Sawing and die-picking rooms keep 150 mm wafers on film stretched across steel frames. Operators need a 25-slot cassette to store these frames, carry them between machines and present them to an elevator, where a gripper draws each frame out and returns it. Nothing may touch the wafer, or the film inside the frame's bore.

Operators load from the front, bar the mouth, carry the full cassette in one gloved hand and stack cassettes on a bench, where they must not slide. Twenty-five loaded frames weigh up to 4 kg. The cassette works in cleanroom air, meets deionised water, neutral detergent and isopropanol, and must drain and wipe clean.

We need 1,000 a year. The maker is a precision machining shop. It has no moulding or casting plant, and assembles by hand.

| Item | Target or limit |
|---|---|
| Frame | 228 mm round, 211.3 to 212 mm over flats, 194 mm bore, 1.2 mm thick |
| Underside of lowest frame above table | 12.5 ± 0.2 mm |
| Pitch | 4.8 ± 0.05 mm |
| Side play of a frame | 1 to 2.5 mm, at 10 to 80 °C |
| Body in the elevator's nest | 222 mm wide, 212 mm long; 5 mm free beyond it at sides and rear, mouth open |
| Base on the table | flat within 0.2 mm |
| Height, standing | 165 mm at most |
| Empty mass | 2.0 kg at most |
| Lifting proof load | 170 N without yielding |
| Forward movement of a barred frame, carried level | 4 mm at most |
| Force to release the bar | 10 N at most |
| Full cassette held mouth down | no frame leaves |

**Design reasoning**

## What the nest and the frame leave me

The nest fixes 222 mm outside. A 212 mm frame with 1.5 mm play needs 213.5 mm between groove bottoms, so (222 − 213.5) / 2 = 4.25 mm of metal is left behind each groove. With 200 mm between rib tips, grooves are 6.75 mm deep and the side plates 11 mm thick. The smallest frame, pushed to one side, still overlaps the far rib by 4.55 mm.

At 4.8 mm pitch I cut 3 mm grooves and leave 1.8 mm ribs. A 1.2 mm frame then has 1.8 mm of height for gripper error. The top groove ends at 130.7 mm.

Load cases:
- Carrying: 1.7 kg empty plus 40 N of frames is 57 N. I size the lifting parts for three times that, 170 N.
- Mouth down: 40 N of frames against the bar.
- Standing on its rear: 40 N on the rear stops.

## Choices that shape the rack

| Question | Chosen | Rejected, and why |
|---|---|---|
| Shelves | grooves milled in two solid plates | stacked ribs and spacers: 24 pitches at 0.02 mm error each put the top frame up to 0.48 mm out |
| Rear stop | posts on the rib tips | blind grooves: a disc cutter leaves a long run-out, and water collects |
| Carrying | two folding handles | fixed bail: 143 + 40 finger room + 7 grip = 190 mm, over the 165 limit. One folding bail: the rack can roll about its single axis |
| Barring the mouth | captive wire U that swings | drop-in rod: a loose part, needing over 120 mm of headroom to draw out |

## Steering a frame in and stopping it

Each groove flank flares by 0.65 mm over the first 15 mm. A 5 mm chamfer takes the plate's nose away, so 0.43 mm of flare a flank remains where the rib tips begin.

The frame's round rim meets both posts, which also centre it. Each post has a 2 mm radius on that corner, so the frame's centre stops at 65 − √(116² − 97²) = 1.4 mm behind mid-length. The rim never reaches the grooves beside the posts. That lets the post screws pass through 1.8 mm ribs, although their 3.4 mm holes break into the grooves.

The grooves run out at the rear. A 3 mm guard on each plate covers the open rib ends.

## A lock that stays where it is put

The rod is a U of 3 mm spring wire. Its 26 mm arms turn on two 2 mm pins in the right plate's nose, which is stepped above and below to take them.

- **Clearance:** the pivot is 141.9 mm from the frames' centre, so the bar passes seated frames by 141.9 − 26 − 1.5 − 114 = 0.4 mm nominally. Pin play takes up to 0.1 mm of that; what the bends' tolerance takes must still be worked out.
- **Shut:** the arms lie about 11° past dead centre for a frame that touches the bar. Most of the push goes into the pivots, and the rest turns the lower arm against a wedge on the plate.
- **Catches:** the lower arm rises into a square catch 1.8 mm deep. That is past the wire's middle at 1.5 mm, so a sideways touch cannot cam it out.
- **Spring:** 0.35 mm wire, 3.15 mm mean diameter and 3.5 coils give about 1.2 N/mm. Squeezed 1.3 mm it holds with 1.6 N. Pressed a further 2.3 mm, it takes 4.3 N to release.
- **Open:** the bar parks in a groove in the plate's outer face and stands 1.4 mm proud.
- **Strength:** mouth down, the rim bears at 51° to the draw direction, so the bar takes 40 / cos 51° = 64 N. As a pin-ended beam it sees 64 × (136.4/4 − 115.2/8) = 1,260 N·mm. Over a section modulus of 2.65 mm³ that is 476 MPa, about a third of the wire's strength.

## Lifting with one hand

Two handles lie in the top plate, 0.5 mm below the stacking faces. Their pivots are 41 mm apart, and raised they lean together. The grips slant 3°, which hangs the rear low and biases the frames toward the posts.

Shared evenly, 170 N puts 42.5 N on each of the four 2 mm pivot pins, between a rim and an island 12 mm apart. With the leg as a point load, 42.5 × 7.25 × 4.75 / 12 = 122 N·mm, or 155 MPa. The grip, 7 × 8 mm at its thinnest, sees 85 × 90.5 / 4 = 1,920 N·mm, about 30 MPa.

Four M4 screws join the top plate to the sides. At 2 N·m each clamps with about 2,500 N, so friction carries its 42.5 N. Dowels 70 mm apart at each end keep the body square. A crossbar ties the plates near the base, 1 mm clear of the table.

Rims and side plates close the top plate into a tray 8.5 mm deep, which would hold water. Each corner of its floor therefore has a half-round drain of 5 mm radius, open against the side plate. Surface tension would hold 10 mm of water over a 3 mm hole. Along a drain's 15.7 mm arc it carries 0.073 × 15.7 = 1.15 mN, and each millimetre of water over the drain's 39.3 mm² weighs 0.385 mN. So 3 mm stays: 2.5 mm within the floor's thickness and 0.5 mm above it. The lands under the grips stop 5.5 mm short of the screw bosses, which lets the tray's middle run out to the corners. The drains lie at least 1 mm outside the bore of a seated frame, even one pushed to the side.

## Stacking

A 5 mm pin stands 6 mm out of each side plate. It enters a socket 7 mm deep under the next cassette, so the plates carry the weight. The left socket is round and the right one elongated across the body, so spacing errors do not bind.

## Materials and making

| Piece | Material | Process | What it asks of the shape |
|---|---|---|---|
| Side plates | aluminium 6063-T6 | milled from flat | grooves run through, all cut in one set-up |
| Top plate | 6063-T6 | milled from flat, drilled in a jig | channels open to a cutter; rim and island reamed in line |
| Handles (2) | 6063-T6 | profiled from plate, cross-drilled | scallop radii larger than the cutter's |
| Crossbar | 6063-T6 | sawn bar, ends milled | length matched to the top plate |
| Stop posts (2) | 6063-T6 | sawn bar, one corner rounded | one shape for both sides |
| Rear guards (2) | aluminium 5052-H32 | laser cut, countersunk | flat, heads flush |
| Lock rod | stainless spring steel 301 | wire bending, holes reamed in line | two bends, 4.5 mm inside radius |
| Lock spring | stainless spring steel 301 | coiled | guided in its seat |

Aluminium is anodised black, 15 µm, against wear and washing. Threads and dowel holes are masked. The rod is passivated.

Bought, all stainless: four M4 × 16 cap screws; M3 cap screws, four × 12 and two × 16; four M3 × 10 countersunk screws; and dowels for the pivots, lock, stacking and location.

## Order of assembly

1. Lay the handles in the top plate and press in their pins. Press the dowels into top plate and crossbar.
2. Fit both to the left plate, then add the right plate. Tighten with the body standing on a surface plate, which sets the base flat.
3. Press in the stacking pins. Screw on posts, then guards.
4. Hold the lock spring down with a blade, slide the rod on from the side, and press in the upper pin, then the lower.
5. Pass a gauge frame through slots 1, 13 and 25.

## Check against the brief

| Target | Verdict |
|---|---|
| 25 frames of the given size | met |
| Lowest frame 12.5 mm, pitch 4.8 mm | nominal sizes met; tolerances to be tested on first plates |
| Side play 1 to 2.5 mm | nominal sizes met: 1.5 to 2.2 mm, and 2.4 mm at 80 °C; tolerances to be tested, since a cold frame in a hot rack comes to 2.5 mm |
| Nest 222 × 212 mm, 5 mm free | met with the rod parked: rod 1.4 mm out, guards 3 mm; missed while it swings, 22 mm out at the side, so it must be opened before the rack is set in the nest |
| Base flat within 0.2 mm | to be tested |
| Height 165 mm | met: 148.9 mm over the pins |
| Mass 2.0 kg | met: 1.72 kg |
| Proof load 170 N | to be tested; the rear pivot pins take more than an even share, and their stress must be worked out first |
| Barred frame moves 4 mm | met: about 2.9 mm with the smallest frame |
| Release 10 N | met: 4.3 N of spring force |
| Mouth down | missed: held still, the upper pin keeps 1.9 mm of its engagement, but a jolt of twice the weight draws it out, as below |
| Wafer and film untouched | met: rib tips stay 1.9 mm outside the bore |
| Stacked without sliding | met: pins 6 mm deep in sockets |
| Drains | missed on top: by the sum above, the tray's four drains leave about 0.5 mm of water, to be wiped or blown off, so drains or floor must be reshaped before release. Not shown for the grooves: they lie level, and surface tension can hold 5 mm of water at a 3 mm opening, so a way to empty them must be worked out. Film passes beneath the drains on its way in and out, so the rack must be dry before it is loaded |
| Cleanroom air, washing, wiping clean | not shown: particles from rubbing frames, corrosion in the masked holes and a wipe's reach into 3 mm grooves are to be tested |
| One gloved hand | to be tried with large hands: the window between a handle's legs is 82 mm wide |
| 1,000 a year | nothing is moulded or cast, but machining and assembly times must be worked out |

Besides the tray's drains, there is one weak spot I can't accept. Mouth down, the rod bows. I estimate that the upper pin sees 360 MPa and draws out 2 mm of its 3.9 mm engagement. The wire keeps only 0.5 mm on each side of its pin holes. A jolt of twice the weight would draw the pin 4 mm, right out, and drop the frames. The rod and its pins must be made stouter before release, with the bar's 0.4 mm clearance to the frames kept. The upper pin's 12 mm already fill the height above the top groove: 3.9 mm in the bore, 2.6 mm through the spring's seat, 2.3 mm of travel, 3 mm of wire and 0.2 mm proud. A 4 mm wire would also want a deeper parking groove, where little metal is left. So wire, pins, spring, catches and groove have to be worked out together. The model still has the weak rod and pins described here.

Weak spots I accept:
- Behind the parking groove only 1.75 mm of metal is left at the slots.
- Frames are not clamped and can rattle; whether that sheds too many particles stays open.
- The handle pins sit in blind holes, so a worn handle means a new top plate.
- Alkaline cleaners would strip the coat.

design.py (build123d, millimetres) builds the pieces and their assembly, and ends with product, the parts list, where each made piece names the folder of its shop programs. Its other words: bodies: what moves as one, the first standing still; joins: how the copies of a body hold; joints: a tree, each at 0 in the pose drawn; after: joints that move first; holds_by: the pair that keeps a setting, or hand, or load; stops: copies that meet at the end of a range; springs: their two ends; order: each copy with the way it comes from, and how far; show: about six seconds of the product at work; comes_out: pulls right out; prop: only held or worked on; carries: the load of its use; yearly: how many are made in a year; spec: the ratings, loads, sizes and flows of such a product; turn: leaves its place by turning.

FILE: design.py
"""25-slot cassette for 6-inch wafer film frames."""
from math import asin, degrees, radians, sqrt, tan

from build123d import *


# Body
WIDTH, LENGTH, HEIGHT = 222, 212, 142.9
PLATE_T = 11
SPAN = WIDTH - 2 * PLATE_T  # between the rib tips
FRONT, REAR = -LENGTH / 2, LENGTH / 2
CORNER_R, HEEL_CHAMFER, NOSE_CHAMFER = 2, 5, 5
LEFT, RIGHT = SIDES = (-1, 1)

# Film frame 150
FRAME_D, FRAME_BORE, FRAME_FLATS, FRAME_T = 228, 194, 212, 1.2
NOTCH_LEFT, NOTCH_RIGHT, NOTCH_Y, NOTCH_ANGLE = -60.4, 63.5, -86.5, 30
FRAME_SLOT = 20

# Frame slots for film frame 150
SLOTS, PITCH, FIRST_SHELF = 25, 4.8, 12.5  # FIRST_SHELF: from the base to the underside of the lowest frame
SLOT_W, SIDE_PLAY = 3, 1.5
SLOT_DEPTH = (FRAME_FLATS + SIDE_PLAY - SPAN) / 2
FLARE, FLARE_L = 0.65, 15  # lead-in on each flank, running on well behind the nose chamfer
SLOT_Z = [FIRST_SHELF + SLOT_W / 2 + i * PITCH for i in range(SLOTS)]

# Holes, by screw size
CORE = {3: 2.5, 4: 3.3}
CLEAR = {3: 3.4, 4: 4.5}
COUNTERBORE = {3: (6, 3), 4: (8, 4.4)}
COUNTERSINK_D = 6.72  # head of ISO 10642 M3
THREAD_DEPTH = {3: 10, 4: 11}
SCREW_L, POST_SCREW_L, GUARD_SCREW_L = 16, 12, 10
CORE_EXTRA = 2.5  # drilled beyond the thread
PRESS, REAM_EXTRA = 0.02, 1.5  # dowel holes are reamed this much under size, and this far beyond the dowel

# Dowels square the side plates to the top plate, and keep the crossbar from turning
DOWEL_D, DOWEL_L, DOWEL_OUT, DOWEL_BORE, DOWEL_PITCH = 3, 10, 4, 3.03, 70
DOWEL_DEPTH, DOWEL_BORE_DEPTH = DOWEL_L - DOWEL_OUT + REAM_EXTRA, DOWEL_OUT + REAM_EXTRA

# Top plate
TOP_W, TOP_T, TOP_Y = 108, 11, -14
TOP_Z = HEIGHT - 0.5 - TOP_T  # underside
FLOOR_T, LAND_H, RIM_W = 2.5, 0.5, 4
LAND_L = 156  # short of the bosses, so that the tray's middle drains
ISLAND_L, ISLAND_W, ISLAND_PITCH = 117, 18, 58
BOSS_L, BOSS_R = 16.5, 5
DRAIN_R, DRAIN_PITCH = 5, 88  # half-round, at the plate's ends, between rim and boss

# Handles: the slanted grips tip the carried cassette back, against the stop posts
HANDLE_W, HANDLE_T, HANDLE_REACH, HANDLE_R, HANDLE_EDGE_R = 99, 8, 56.5, 8, 1
LEG_W, GRIP_W, GRIP_SLANT = 8.5, 7, 3
FINGERS, FINGER_PITCH, FINGER_R, FINGER_BLEND = 4, 21, 12, 5
PIVOT_X, PIVOT_Z = 20.5, FLOOR_T + LAND_H + HANDLE_T / 2
PIVOT_D, PIVOT_SUNK = 2, 0.5
PIVOT_L, PIVOT_BORE = 18, 2.1
PIVOT_DEPTH = PIVOT_SUNK + PIVOT_L + REAM_EXTRA

# Crossbar
BAR_W, BAR_T, BAR_Y, BAR_Z = 15, 6, 21, 4
BAR_HOLE = 3.5  # the screw lies this far before the middle, the dowel behind it

# Stop posts and rear guards
POST_T, POST_W, POST_L, POST_Y = 5, 10, 124, 68
POST_R = 2  # on the corner that the frames' rims meet
POST_SCREW_Z = (SLOT_Z[3] + PITCH / 2, SLOT_Z[-4] - PITCH / 2)  # through the fourth rib from each end
POST_Z = sum(POST_SCREW_Z) / 2
GUARD_W, GUARD_L, GUARD_T, GUARD_R = 20, 120, 3, 1
TAB_W, TAB_L = 10, 135
GUARD_PITCH = 127  # two countersunk screws
GUARD_SCREW_Z = (HEIGHT / 2 - GUARD_PITCH / 2, HEIGHT / 2 + GUARD_PITCH / 2)

# Stacking
PIN_D, PIN_OUT, PIN_X = 5, 6, 6.5  # PIN_X: outward from the rib tips
PIN_L = 14
SOCKET_D, SOCKET_L, SOCKET_DEPTH = 5.3, 6.5, 7  # round on the left, long on the right

# Lock
STEP_Y, STEP_LOW, STEP_HIGH, STEP_R = -71.5, 4.5, HEIGHT - 5.5, 2.5
PARK_Y, PARK_W, PARK_DEPTH = -72, 6, 2.5  # groove for the open rod, from its front flank
PARK_FLARE = 2.5  # its ends clear the rod's bends
LOCK_X, LOCK_Y = PLATE_T / 2, -93.5  # LOCK_X: outward from the rib tips
LOCK_OPEN, LOCK_SHUT = 12, 322  # bearings of the arms, clockwise from straight back; shut is 11 past dead centre
ROD_D, ROD_ARM = 3, 26
ROD_TAIL, ROD_CHAMFER = 2.5, 0.5  # the arms run on past their pins, over the spring, and end in a chamfer
ROD_BEND = 2 * ROD_D  # the least for spring wire
# The lower arm lies more than half sunk in a square catch, open or shut, and turns only when pushed out of it
CATCH_W, CATCH_DEPTH, LOCK_PUSH = 3.1, 1.8, 2.3
CATCH_Z = STEP_LOW + CATCH_DEPTH
SHOULDER_Z = 1.5  # underside of the wedge between the catches, which ends the swing both ways
RELIEF_D = 6  # clears the lower arm's tail
ARM_LOW, ARM_HIGH = CATCH_Z - ROD_D / 2, STEP_HIGH + LOCK_PUSH + ROD_D / 2
LOCK_PIN_D, LOCK_PIN_PRESS, LOW_PIN_L, HIGH_PIN_L = 2, 0.01, 8, 12
LOCK_PIN_PROUD = 0.2  # its chamfer stands outside the arm
LOCK_BORE, LOW_BORE_Z = 2.2, FIRST_SHELF - 1  # the lower bore is blind, the upper drains
SPRING_D, SEAT_D = 3.5, 4  # a little stouter than the rod, for its travel
SPRING_WIRE, SPRING_COILS, SPRING_FREE, SEAT_DEPTH = 0.35, 3.5, 6.2, 2.6
SPRING_LOW, SPRING_L = STEP_HIGH - SEAT_DEPTH, SEAT_DEPTH + LOCK_PUSH  # from the seat's floor to the upper arm

# Cap screws through each side plate: size, y, z
TOP_SCREWS = [(4, TOP_Y + s * ISLAND_PITCH / 2, TOP_Z + TOP_T / 2) for s in SIDES]
POST_SCREWS = [(3, POST_Y, z) for z in POST_SCREW_Z]
BAR_SCREWS = [(3, BAR_Y - BAR_HOLE, BAR_Z)]
PLATE_SCREWS = TOP_SCREWS + POST_SCREWS + BAR_SCREWS
# Dowels in each side plate: y, z
TOP_DOWELS = [(TOP_Y + s * DOWEL_PITCH / 2, TOP_Z + TOP_T / 2) for s in SIDES]
BAR_DOWELS = [(BAR_Y + BAR_HOLE, BAR_Z)]
PLATE_DOWELS = TOP_DOWELS + BAR_DOWELS

UP = (Align.CENTER, Align.CENTER, Align.MIN)
DOWN = (Align.CENTER, Align.CENTER, Align.MAX)


def facing(point, normal):
    """A place on a face, its z axis pointing out of the metal."""
    return Plane(point, z_dir=normal).location


def tapped_hole(size):
    """The room that a blind thread and its core hole take."""
    with BuildPart(mode=Mode.PRIVATE) as hole:
        Cylinder(size / 2, THREAD_DEPTH[size], align=DOWN)
        Cylinder(CORE[size] / 2, THREAD_DEPTH[size] + CORE_EXTRA, align=DOWN)
    return hole.part


def plate_outline(side):
    """A side plate seen from the right; the right one is stepped for the lock."""
    with BuildSketch(mode=Mode.PRIVATE) as outline:
        Rectangle(LENGTH, HEIGHT, align=(Align.CENTER, Align.MIN))
        chamfer(outline.vertices().sort_by_distance((REAR, 0, 0))[0], HEEL_CHAMFER)
        if side == RIGHT:
            with Locations((STEP_Y, STEP_HIGH), (STEP_Y, STEP_LOW - HEIGHT)):
                Rectangle(LENGTH, HEIGHT, align=(Align.MAX, Align.MIN), mode=Mode.SUBTRACT)
            fillet(outline.vertices().group_by(Axis.X)[1].sort_by(Axis.Y)[1:3], STEP_R)
        fillet(outline.vertices().filter_by(lambda v: abs(v.X) > REAR - 2 * HEEL_CHAMFER), CORNER_R)
    return outline.sketch


def side_plate(side):
    """What both side plates share. The rib tips lie at x = 0."""
    outline, thread = plate_outline(side), tapped_hole(3)
    with BuildPart(mode=Mode.PRIVATE) as plate:
        with BuildSketch(Plane.YZ):
            add(outline)
        extrude(amount=PLATE_T, dir=(side, 0, 0))
        with BuildSketch():  # nose chamfer
            with Locations((0, FRONT)):
                RegularPolygon(NOSE_CHAMFER, 4)
        extrude(amount=HEIGHT, mode=Mode.SUBTRACT)
        with BuildSketch(Plane.YZ):  # slots with flared mouths
            half, start = SLOT_W / 2, FRONT + FLARE_L
            with Locations([(0, z) for z in SLOT_Z]):
                Polygon((FRONT, -half - FLARE), (start, -half), (REAR, -half),
                        (REAR, half), (start, half), (FRONT, half + FLARE), align=None)
        extrude(amount=SLOT_DEPTH, dir=(side, 0, 0), mode=Mode.SUBTRACT)
        for size, y, z in PLATE_SCREWS:
            bore, depth = COUNTERBORE[size]
            with Locations(facing((side * PLATE_T, y, z), (side, 0, 0))):
                CounterBoreHole(CLEAR[size] / 2, bore / 2, depth, PLATE_T)
        with Locations([facing((0, y, z), (-side, 0, 0)) for y, z in PLATE_DOWELS]):
            Hole(DOWEL_BORE / 2, DOWEL_BORE_DEPTH)
        with Locations((side * PIN_X, 0, HEIGHT)):
            Hole((PIN_D - PRESS) / 2, PIN_L - PIN_OUT)
        with Locations([facing((side * PLATE_T / 2, REAR, z), (0, 1, 0)) for z in GUARD_SCREW_Z]):
            add(thread, mode=Mode.SUBTRACT)
    return plate.part


def make_left_plate():
    blank = side_plate(LEFT)
    with BuildPart() as plate:
        add(blank)
        with Locations(facing((-PIN_X, 0, 0), (0, 0, -1))):
            Hole(SOCKET_D / 2, SOCKET_DEPTH)
    return plate.part


def park_groove(low, high):
    """Corners (y, z) of the groove for the open rod: up its rear flank, and down its front one."""
    rear, wide = PARK_Y + PARK_W, PARK_Y - PARK_FLARE
    return [(rear, low), (rear, high), (wide, high), (wide, STEP_HIGH), (PARK_Y, STEP_HIGH - PARK_FLARE),
            (PARK_Y, CATCH_Z + PARK_FLARE), (wide, CATCH_Z), (wide, low)]


def make_right_plate():
    blank = side_plate(RIGHT)
    with BuildPart() as plate:
        add(blank)
        with BuildSketch():
            with Locations((PIN_X, 0)):
                SlotOverall(SOCKET_L, SOCKET_D)
        extrude(amount=SOCKET_DEPTH, mode=Mode.SUBTRACT)
        pivot, bearings = Vector(LOCK_X, LOCK_Y), (LOCK_OPEN, LOCK_SHUT)
        with BuildSketch(Plane.XY.offset(SHOULDER_Z)):  # shoulder for the lower arm
            Polygon(pivot, *[pivot + Vector(0, 2 * ROD_ARM).rotate(Axis.Z, -b) for b in bearings], align=None)
            with Locations((0, STEP_Y)):
                Rectangle(PLATE_T, LENGTH, align=(Align.MIN, Align.MAX), mode=Mode.INTERSECT)
        extrude(amount=STEP_LOW - SHOULDER_Z)
        with BuildSketch():  # catches
            with Locations([Location(pivot, -b) for b in bearings]):
                Rectangle(CATCH_W, ROD_ARM, align=(Align.CENTER, Align.MIN))
            with Locations(pivot):
                Circle(RELIEF_D / 2)
        extrude(amount=CATCH_Z, mode=Mode.SUBTRACT)
        with BuildSketch(Plane.YZ.offset(PLATE_T)):
            Polygon(*park_groove(0, HEIGHT), align=None)
        extrude(amount=-PARK_DEPTH, mode=Mode.SUBTRACT)
        with Locations((LOCK_X, LOCK_Y, STEP_HIGH)):
            CounterBoreHole(LOCK_BORE / 2, SEAT_D / 2, SEAT_DEPTH, STEP_HIGH - SLOT_Z[-1])
        with Locations(facing(pivot, (0, 0, -1))):
            Hole(LOCK_BORE / 2, LOW_BORE_Z)
    return plate.part


def make_top_plate():
    thread = tapped_hole(4)
    with BuildPart() as top:
        Box(SPAN, TOP_W, FLOOR_T, align=UP)
        with GridLocations(0, ISLAND_PITCH, 1, 2):  # lands on which the folded grips rest
            Box(LAND_L, ISLAND_W, FLOOR_T + LAND_H, align=UP)
        with BuildSketch():  # rims, islands and screw bosses
            with GridLocations(0, TOP_W - RIM_W, 1, 2):
                Rectangle(SPAN, RIM_W)
            with GridLocations(0, ISLAND_PITCH, 1, 2):
                SlotOverall(ISLAND_L, ISLAND_W)
            with GridLocations(SPAN, ISLAND_PITCH, 2, 2):
                RectangleRounded(2 * BOSS_L, ISLAND_W, BOSS_R)
            Rectangle(SPAN, TOP_W, mode=Mode.INTERSECT)
        extrude(amount=TOP_T)
        with BuildSketch():  # drains in the floor's corners
            with GridLocations(SPAN, DRAIN_PITCH, 2, 2):
                Circle(DRAIN_R)
        extrude(amount=TOP_T, mode=Mode.SUBTRACT)
        corners = [(sx, sy) for sx in SIDES for sy in SIDES]
        with Locations([facing((sx * SPAN / 2, sy * ISLAND_PITCH / 2, TOP_T / 2), (sx, 0, 0)) for sx, sy in corners]):
            add(thread, mode=Mode.SUBTRACT)
        with Locations([facing((sx * PIVOT_X, sy * TOP_W / 2, PIVOT_Z), (0, sy, 0)) for sx, sy in corners]):
            Hole((PIVOT_D - PRESS) / 2, PIVOT_DEPTH)
        with Locations([facing((sx * SPAN / 2, sy * DOWEL_PITCH / 2, TOP_T / 2), (sx, 0, 0)) for sx, sy in corners]):
            Hole((DOWEL_D - PRESS) / 2, DOWEL_DEPTH)
    return top.part


def handle_outline():
    """A handle seen from above: pivot axis at x = 0, grip toward +x."""
    grip = Location((HANDLE_REACH, 0), -GRIP_SLANT)
    behind, ahead = (Align.MAX, Align.CENTER), (Align.MIN, Align.CENTER)
    with BuildSketch(mode=Mode.PRIVATE) as window:
        with Locations(grip * Pos(-GRIP_W - FINGER_R, 0)):
            Rectangle(HANDLE_REACH, HANDLE_W, align=behind)
            with GridLocations(0, FINGER_PITCH, 1, FINGERS):
                Circle(FINGER_R)
        Rectangle(2 * HANDLE_REACH, HANDLE_W - 2 * LEG_W, mode=Mode.INTERSECT)
        fillet(window.vertices().filter_by(lambda v: v.X > 0), FINGER_BLEND)
    with BuildSketch(mode=Mode.PRIVATE) as outline:
        with Locations((-HANDLE_T / 2, 0)):
            Rectangle(2 * HANDLE_REACH, HANDLE_W, align=ahead)
        with Locations(grip):
            Rectangle(2 * HANDLE_REACH, 2 * HANDLE_W, align=ahead, mode=Mode.SUBTRACT)
        fillet(outline.vertices().filter_by(lambda v: v.X > 0), HANDLE_R)
        add(window.sketch, mode=Mode.SUBTRACT)
    return outline.sketch


def make_handle():
    outline = handle_outline()
    with BuildPart() as handle:
        extrude(outline, amount=HANDLE_T / 2, both=True)
        rims = handle.faces().filter_by(Plane.XY).edges()
        fillet(rims.filter_by(lambda e: e.center().X > 0), HANDLE_EDGE_R)
        with BuildSketch(Plane.XZ):  # the legs end round about the pivot
            with Locations((HANDLE_REACH, 0)):
                SlotCenterToCenter(2 * HANDLE_REACH, HANDLE_T)
        extrude(amount=HANDLE_W, both=True, mode=Mode.INTERSECT)
        with Locations(Plane.XZ):
            Hole(PIVOT_BORE / 2)
    return handle.part


def make_crossbar():
    thread = tapped_hole(3)
    with BuildPart() as bar:
        Box(SPAN, BAR_W, BAR_T)
        with Locations([facing((s * SPAN / 2, -BAR_HOLE, 0), (s, 0, 0)) for s in SIDES]):
            add(thread, mode=Mode.SUBTRACT)
        with Locations([facing((s * SPAN / 2, BAR_HOLE, 0), (s, 0, 0)) for s in SIDES]):
            Hole((DOWEL_D - PRESS) / 2, DOWEL_DEPTH)
    return bar.part


def make_stop_post():
    """As on the left plate; on the right it stands upside down."""
    with BuildPart() as post:
        Box(POST_T, POST_W, POST_L)
        fillet(post.edges().filter_by(Axis.Z).group_by(Axis.Y)[0].sort_by(Axis.X)[-1], POST_R)
        with Locations([facing((POST_T / 2, 0, z - POST_Z), (1, 0, 0)) for z in POST_SCREW_Z]):
            Hole(3 / 2)  # M3
    return post.part


def make_rear_guard():
    """Lies flat, its screws on the y axis and its blade toward +x."""
    with BuildPart() as guard:
        with BuildSketch() as outline:
            Rectangle(TAB_W, TAB_L)
            with Locations(((GUARD_W - TAB_W) / 2, 0)):
                Rectangle(GUARD_W, GUARD_L)
            fillet(outline.vertices(), GUARD_R)
        extrude(amount=GUARD_T)
        with Locations([(0, s * GUARD_PITCH / 2, GUARD_T) for s in SIDES]):
            CounterSinkHole(CLEAR[3] / 2, COUNTERSINK_D / 2, counter_sink_angle=90)
    return guard.part


def make_lock_rod():
    """The holes for its pins lie on the z axis, and the arms point along +y."""
    with BuildPart() as rod:
        with BuildLine(Plane.YZ):
            FilletPolyline((-ROD_TAIL, ARM_LOW), (ROD_ARM, ARM_LOW), (ROD_ARM, ARM_HIGH), (-ROD_TAIL, ARM_HIGH),
                           radius=ROD_BEND)
        with BuildSketch(Plane((0, -ROD_TAIL, ARM_LOW), x_dir=(1, 0, 0), z_dir=(0, 1, 0))):
            Circle(ROD_D / 2)
        sweep()
        chamfer(rod.faces().filter_by(GeomType.PLANE).edges(), ROD_CHAMFER)
        with Locations((0, 0, ARM_LOW + ROD_D), (0, 0, ARM_HIGH + ROD_D)):
            Hole((LOCK_PIN_D - LOCK_PIN_PRESS) / 2, 2 * ROD_D)
    return rod.part


def make_lock_spring():
    with BuildPart() as spring:
        Cylinder(SPRING_D / 2, SPRING_L, align=UP)
        Hole(SPRING_D / 2 - SPRING_WIRE)
    return spring.part


def make_film_frame():
    deep = FRAME_D / 2 + NOTCH_Y
    wide = deep * tan(radians(NOTCH_ANGLE))
    with BuildPart() as frame:
        with BuildSketch():
            Circle(FRAME_D / 2)
            Rectangle(FRAME_FLATS, FRAME_FLATS, mode=Mode.INTERSECT)
            Circle(FRAME_BORE / 2, mode=Mode.SUBTRACT)
            with Locations((NOTCH_LEFT, NOTCH_Y)):
                Polygon((0, 0), (-deep, 0), (-deep, -deep), (wide, -deep), align=None, mode=Mode.SUBTRACT)
            with Locations((NOTCH_RIGHT, NOTCH_Y)):
                Polygon((0, 0), (-wide, -deep), (wide, -deep), align=None, mode=Mode.SUBTRACT)
        extrude(amount=FRAME_T)
    return frame.part


def make_cap_screw(size, length):
    """ISO 4762."""
    head, key = {3: (5.5, 2.5), 4: (7, 3)}[size]
    with BuildPart() as screw:
        Cylinder(head / 2, size, align=UP)
        chamfer(screw.edges().sort_by(Axis.Z)[-1], size / 10)
        Cylinder(size / 2, length, align=DOWN)
        with BuildSketch(Plane.XY.offset(size)):
            RegularPolygon(key / 2, 6, major_radius=False)
        extrude(amount=-0.55 * size, mode=Mode.SUBTRACT)
    return screw.part


def make_guard_screw():
    """ISO 10642 M3."""
    size, length, head, key = 3, GUARD_SCREW_L, COUNTERSINK_D, 2
    with BuildPart() as screw:
        Cone(size / 2, head / 2, (head - size) / 2, align=DOWN)
        Cylinder(size / 2, length, align=DOWN)
        with BuildSketch():
            RegularPolygon(key / 2, 6, major_radius=False)
        extrude(amount=-1.3, mode=Mode.SUBTRACT)
    return screw.part


def make_dowel(d, length):
    """ISO 2338."""
    with BuildPart() as dowel:
        Cylinder(d / 2, length, align=UP)
        chamfer(dowel.edges().filter_by(GeomType.CIRCLE), d / 10)
    return dowel.part


def screw_seats(screws):
    """The counterbore floors of these screws, in the left plate and then the right."""
    return [facing((s * (WIDTH / 2 - COUNTERBORE[size][1]), y, z), (s, 0, 0)) for s in SIDES for size, y, z in screws]


def dowel_seats(dowels):
    """The outer ends of these dowels, in the left plate and then the right."""
    return [facing((s * (SPAN / 2 + DOWEL_OUT), y, z), (-s, 0, 0)) for s in SIDES for y, z in dowels]


INNER = SPAN / 2
LOCK_AT = (INNER + LOCK_X, LOCK_Y)
HINGE_Z = TOP_Z + PIVOT_Z
# The frame lies on its shelves, back against the posts
FRAME_Y = POST_Y - POST_W / 2 + POST_R - sqrt((FRAME_D / 2 + POST_R) ** 2 - (INNER - POST_T + POST_R) ** 2)
FRAME_Z = FIRST_SHELF + (FRAME_SLOT - 1) * PITCH

if __name__ == "__main__":
    handle, post, guard = make_handle(), make_stop_post(), make_rear_guard()
    pivot, pin, dowel = make_dowel(PIVOT_D, PIVOT_L), make_dowel(PIN_D, PIN_L), make_dowel(DOWEL_D, DOWEL_L)
    top_screw, bar_screw = make_cap_screw(4, SCREW_L), make_cap_screw(3, SCREW_L)
    post_screw, guard_screw = make_cap_screw(3, POST_SCREW_L), make_guard_screw()
    low_pin, high_pin = make_dowel(LOCK_PIN_D, LOW_PIN_L), make_dowel(LOCK_PIN_D, HIGH_PIN_L)
    guard_x, pivot_y, pin_end = INNER + PLATE_T / 2, TOP_W / 2 - PIVOT_SUNK, ROD_D / 2 + LOCK_PIN_PROUD
    assembly = Compound(children=[
        Location((-INNER, 0, 0)) * make_left_plate(),  # Left plate-1
        Location((INNER, 0, 0)) * make_right_plate(),  # Right plate-1
        Location((0, TOP_Y, TOP_Z)) * make_top_plate(),  # Top plate-1
        Location((0, BAR_Y, BAR_Z)) * make_crossbar(),  # Crossbar-1
        Location((-PIVOT_X, TOP_Y, HINGE_Z), (0, 180, 0)) * handle,  # Handle-1
        Location((PIVOT_X, TOP_Y, HINGE_Z)) * handle,  # Handle-2
        Location((-INNER + POST_T / 2, POST_Y, POST_Z)) * post,  # Stop post-1
        Location((INNER - POST_T / 2, POST_Y, POST_Z), (0, 180, 0)) * post,  # Stop post-2
        *[Plane((s * guard_x, REAR, HEIGHT / 2), (-s, 0, 0), (0, 1, 0)).location * guard for s in SIDES],  # Rear guard
        Location((*LOCK_AT, 0), (0, 0, -LOCK_OPEN)) * make_lock_rod(),  # Lock rod-1
        Location((*LOCK_AT, SPRING_LOW)) * make_lock_spring(),  # Lock spring-1
        Location((*LOCK_AT, ARM_LOW - pin_end)) * low_pin,  # Lower lock pin-1
        Location((*LOCK_AT, ARM_HIGH + pin_end - HIGH_PIN_L)) * high_pin,  # Upper lock pin-1
        *[facing((sx * PIVOT_X, TOP_Y + sy * pivot_y, HINGE_Z), (0, -sy, 0)) * pivot
          for sy in SIDES for sx in SIDES],  # Pivot pin
        *[Location((s * (INNER + PIN_X), 0, HEIGHT + PIN_OUT - PIN_L)) * pin for s in SIDES],  # Stacking pin
        *[seat * dowel for seat in dowel_seats(TOP_DOWELS)],  # Top dowel
        *[seat * dowel for seat in dowel_seats(BAR_DOWELS)],  # Bar dowel
        *[seat * top_screw for seat in screw_seats(TOP_SCREWS)],  # Top screw
        *[seat * post_screw for seat in screw_seats(POST_SCREWS)],  # Post screw
        *[seat * bar_screw for seat in screw_seats(BAR_SCREWS)],  # Bar screw
        *[facing((s * guard_x, REAR + GUARD_T, z), (0, 1, 0)) * guard_screw
          for s in SIDES for z in GUARD_SCREW_Z],  # Guard screw
        Location((0, FRAME_Y, FRAME_Z)) * make_film_frame(),  # Film frame-1
    ])

HANDLE_SWING = 180 - degrees(asin(HANDLE_T / (2 * PIVOT_X)))  # until it lies on the other handle
HANDLE_CARRY = 105  # both grips in one hand
LOCK_SWING = LOCK_SHUT - LOCK_OPEN
BLACK = {"material": "aluminium 6063-T6", "finish": "black anodised aluminium"}
SPRING_TEMPER = {"material": "stainless spring steel 301", "finish": "stainless steel"}  # hard-drawn wire


def put(piece, numbers, way, travel):
    return {"put": [f"{piece}-{n}" for n in numbers], "from": way, "travel": travel}


product = {
    "name": "25-slot cassette for 6-inch wafer frames",
    "yearly": 1000,
    "pieces": {
        "Left plate": {"folder": "left_plate", **BLACK},
        "Right plate": {"folder": "right_plate", **BLACK},
        "Top plate": {"folder": "top_plate", **BLACK},
        "Crossbar": {"folder": "crossbar", **BLACK},
        "Handle": {"folder": "handle", **BLACK},
        "Stop post": {"folder": "stop_post", **BLACK},
        "Rear guard": {"folder": "rear_guard", **BLACK, "material": "aluminium 5052-H32"},
        "Lock rod": {"folder": "lock_rod", **SPRING_TEMPER},
        "Lock spring": {"folder": "lock_spring", **SPRING_TEMPER},
        "Film frame": {"bought": "film frame 150", "material": "stainless steel 420", "finish": "stainless steel",
                       "prop": True},
        "Pivot pin": {"bought": f"ISO2338 {PIVOT_D}x{PIVOT_L}", "finish": "stainless steel"},
        "Stacking pin": {"bought": f"ISO2338 {PIN_D}x{PIN_L}", "finish": "stainless steel"},
        "Lower lock pin": {"bought": f"ISO2338 {LOCK_PIN_D}x{LOW_PIN_L}", "finish": "stainless steel"},
        "Upper lock pin": {"bought": f"ISO2338 {LOCK_PIN_D}x{HIGH_PIN_L}", "finish": "stainless steel"},
        "Top dowel": {"bought": f"ISO2338 {DOWEL_D}x{DOWEL_L}", "finish": "stainless steel"},
        "Bar dowel": {"bought": f"ISO2338 {DOWEL_D}x{DOWEL_L}", "finish": "stainless steel"},
        "Top screw": {"bought": f"ISO4762 M4x{SCREW_L}", "finish": "stainless steel"},
        "Post screw": {"bought": f"ISO4762 M3x{POST_SCREW_L}", "finish": "stainless steel"},
        "Bar screw": {"bought": f"ISO4762 M3x{SCREW_L}", "finish": "stainless steel"},
        "Guard screw": {"bought": f"ISO10642 M3x{GUARD_SCREW_L}", "finish": "stainless steel"},
    },
    "bodies": {"body": ["Left plate-1"], "left handle": ["Handle-1"], "right handle": ["Handle-2"],
               "lock rod": ["Lock rod-1", "Lower lock pin-1", "Upper lock pin-1"], "film frame": ["Film frame-1"]},
    "joins": [*[[f"Pivot pin-{n}", "Top plate-1", "press"] for n in (1, 2, 3, 4)],
              *[[f"Top dowel-{n}", "Top plate-1", "press"] for n in (1, 2, 3, 4)],
              ["Lower lock pin-1", "Lock rod-1", "press"], ["Upper lock pin-1", "Lock rod-1", "press"],
              *[[f"Bar dowel-{n}", "Crossbar-1", "press"] for n in (1, 2)],
              ["Stacking pin-1", "Left plate-1", "press"], ["Stacking pin-2", "Right plate-1", "press"]],
    "joints": [
        {"name": "left handle", "type": "hinge", "on": "body", "moves": "left handle",
         "at": [-PIVOT_X, TOP_Y, HINGE_Z], "axis": [0, 1, 0], "range": [0, HANDLE_SWING], "holds_by": "hand"},
        {"name": "right handle", "type": "hinge", "on": "body", "moves": "right handle",
         "at": [PIVOT_X, TOP_Y, HINGE_Z], "axis": [0, -1, 0], "range": [0, HANDLE_SWING], "holds_by": "hand"},
        {"name": "lock", "type": "turn-slide", "on": "body", "moves": "lock rod", "at": [*LOCK_AT, STEP_HIGH],
         "axis": [0, 0, -1], "range": {"slide": [0, LOCK_PUSH], "turn": [0, LOCK_SWING]},
         "after": {"lock.slide": LOCK_PUSH}, "holds_by": ["Lock rod-1", "Right plate-1"]},
        # beyond half its travel a hand or the machine's gripper carries the frame
        {"name": "frame", "type": "slide", "on": "body", "moves": "film frame", "at": [0, FRAME_Y, FRAME_Z],
         "axis": [0, -1, 0], "range": [0, LENGTH], "comes_out": True},
    ],
    "stops": [
        {"joint": "left handle", "at": 0, "between": ["Handle-1", "Top plate-1"]},
        {"joint": "right handle", "at": 0, "between": ["Handle-2", "Top plate-1"]},
        {"joint": "left handle", "at": HANDLE_SWING, "between": ["Handle-1", "Handle-2"]},
        {"joint": "right handle", "at": HANDLE_SWING, "between": ["Handle-2", "Handle-1"]},
        *[{"joint": joint, "at": at, "between": ["Lock rod-1", "Right plate-1"]} for joint, at in
          [("lock.slide", 0), ("lock.slide", LOCK_PUSH), ("lock.turn", 0), ("lock.turn", LOCK_SWING)]],
        {"joint": "frame", "at": 0, "between": ["Film frame-1", "Stop post-1"]},
    ],
    "springs": [{"copy": "Lock spring-1", "from": ["body", [*LOCK_AT, SPRING_LOW]],
                 "to": ["lock rod", [*LOCK_AT, SPRING_LOW + SPRING_L]]}],
    "order": [  # every screw is set with threadlocker, M4 to 2 N m and M3 to 0.8
        {"group": "top", "steps": [
            {"put": ["Top plate-1"]},
            put("Handle", (1, 2), [0, 0, 1], 20),
            put("Pivot pin", (1, 2), [0, -1, 0], 25),
            put("Pivot pin", (3, 4), [0, 1, 0], 25),
            put("Top dowel", (1, 2), [-1, 0, 0], 15),
            put("Top dowel", (3, 4), [1, 0, 0], 15)]},
        {"group": "bar", "steps": [
            {"put": ["Crossbar-1"]},
            put("Bar dowel", [1], [-1, 0, 0], 15),
            put("Bar dowel", [2], [1, 0, 0], 15)]},
        {"put": ["Left plate-1"]},
        {"put": ["@top"], "from": [1, 0, 0], "travel": 20},
        put("Top screw", (1, 2), [-1, 0, 0], 25),
        {"put": ["@bar"], "from": [1, 0, 0], "travel": 20},
        put("Bar screw", [1], [-1, 0, 0], 25),
        put("Right plate", [1], [1, 0, 0], 20),
        put("Top screw", (3, 4), [1, 0, 0], 25),
        put("Bar screw", [2], [1, 0, 0], 25),  # all six are tightened with the body standing on a surface plate
        put("Stacking pin", (1, 2), [0, 0, 1], 15),
        put("Stop post", (1, 2), [0, 1, 0], 50),
        put("Post screw", (1, 2), [-1, 0, 0], 20),
        put("Post screw", (3, 4), [1, 0, 0], 20),
        put("Rear guard", (1, 2), [0, 1, 0], 15),
        put("Guard screw", (1, 2, 3, 4), [0, 1, 0], 15),
        put("Lock spring", [1], [0, 0, 1], 15),
        {"put": ["Lock rod-1"], "path": [[0, 0, -LOCK_PUSH], [20, 0, 0]]},  # a blade holds the spring down in its seat
        put("Upper lock pin", [1], [0, 0, 1], 15),  # each arm is backed by the plate while its pin is pressed in
        put("Lower lock pin", [1], [0, 0, -1], 15),
        put("Film frame", [1], [0, -1, 0], 220),
    ],
    "show": [
        {"move": {"frame": 120}, "seconds": 1},
        {"move": {"frame": 0}, "seconds": 1},
        {"move": {"lock.slide": LOCK_PUSH}, "seconds": 0.3},
        {"move": {"lock.turn": LOCK_SWING}, "seconds": 1.8},
        {"move": {"lock.slide": 0}, "seconds": 0.3},
        {"move": {"left handle": HANDLE_CARRY, "right handle": HANDLE_CARRY}, "seconds": 1.6},
    ],
    "carries": [{"on": ["Left plate-1", "Right plate-1"], "newtons": 40}],  # 25 frames with their wafers
    "spec": {
        "size": [WIDTH, LENGTH + GUARD_T, HEIGHT + PIN_OUT],  # the open lock rod stands 1.4 wider
        "grams": 1720, "wafer": 150, "range_c": [10, 80],  # mass when empty
        "mates": [["Left plate-1", "frame slots 150"], ["Right plate-1", "frame slots 150"],
                  ["Film frame-1", "film frame 150"]],
        "loads": [  # proof load of 170 N: half along each handle's legs, and all of it upward on the pivots
            *[{"on": f"Handle-{n}", "newtons": 85, "way": [s, 0, 0]} for n, s in ((1, LEFT), (2, RIGHT))],
            *[{"on": f"Pivot pin-{n}", "newtons": 42.5, "way": [0, 0, 1]} for n in (1, 2, 3, 4)],
            {"on": "Top plate-1", "newtons": 170, "way": [0, 0, 1]}],
    },
}
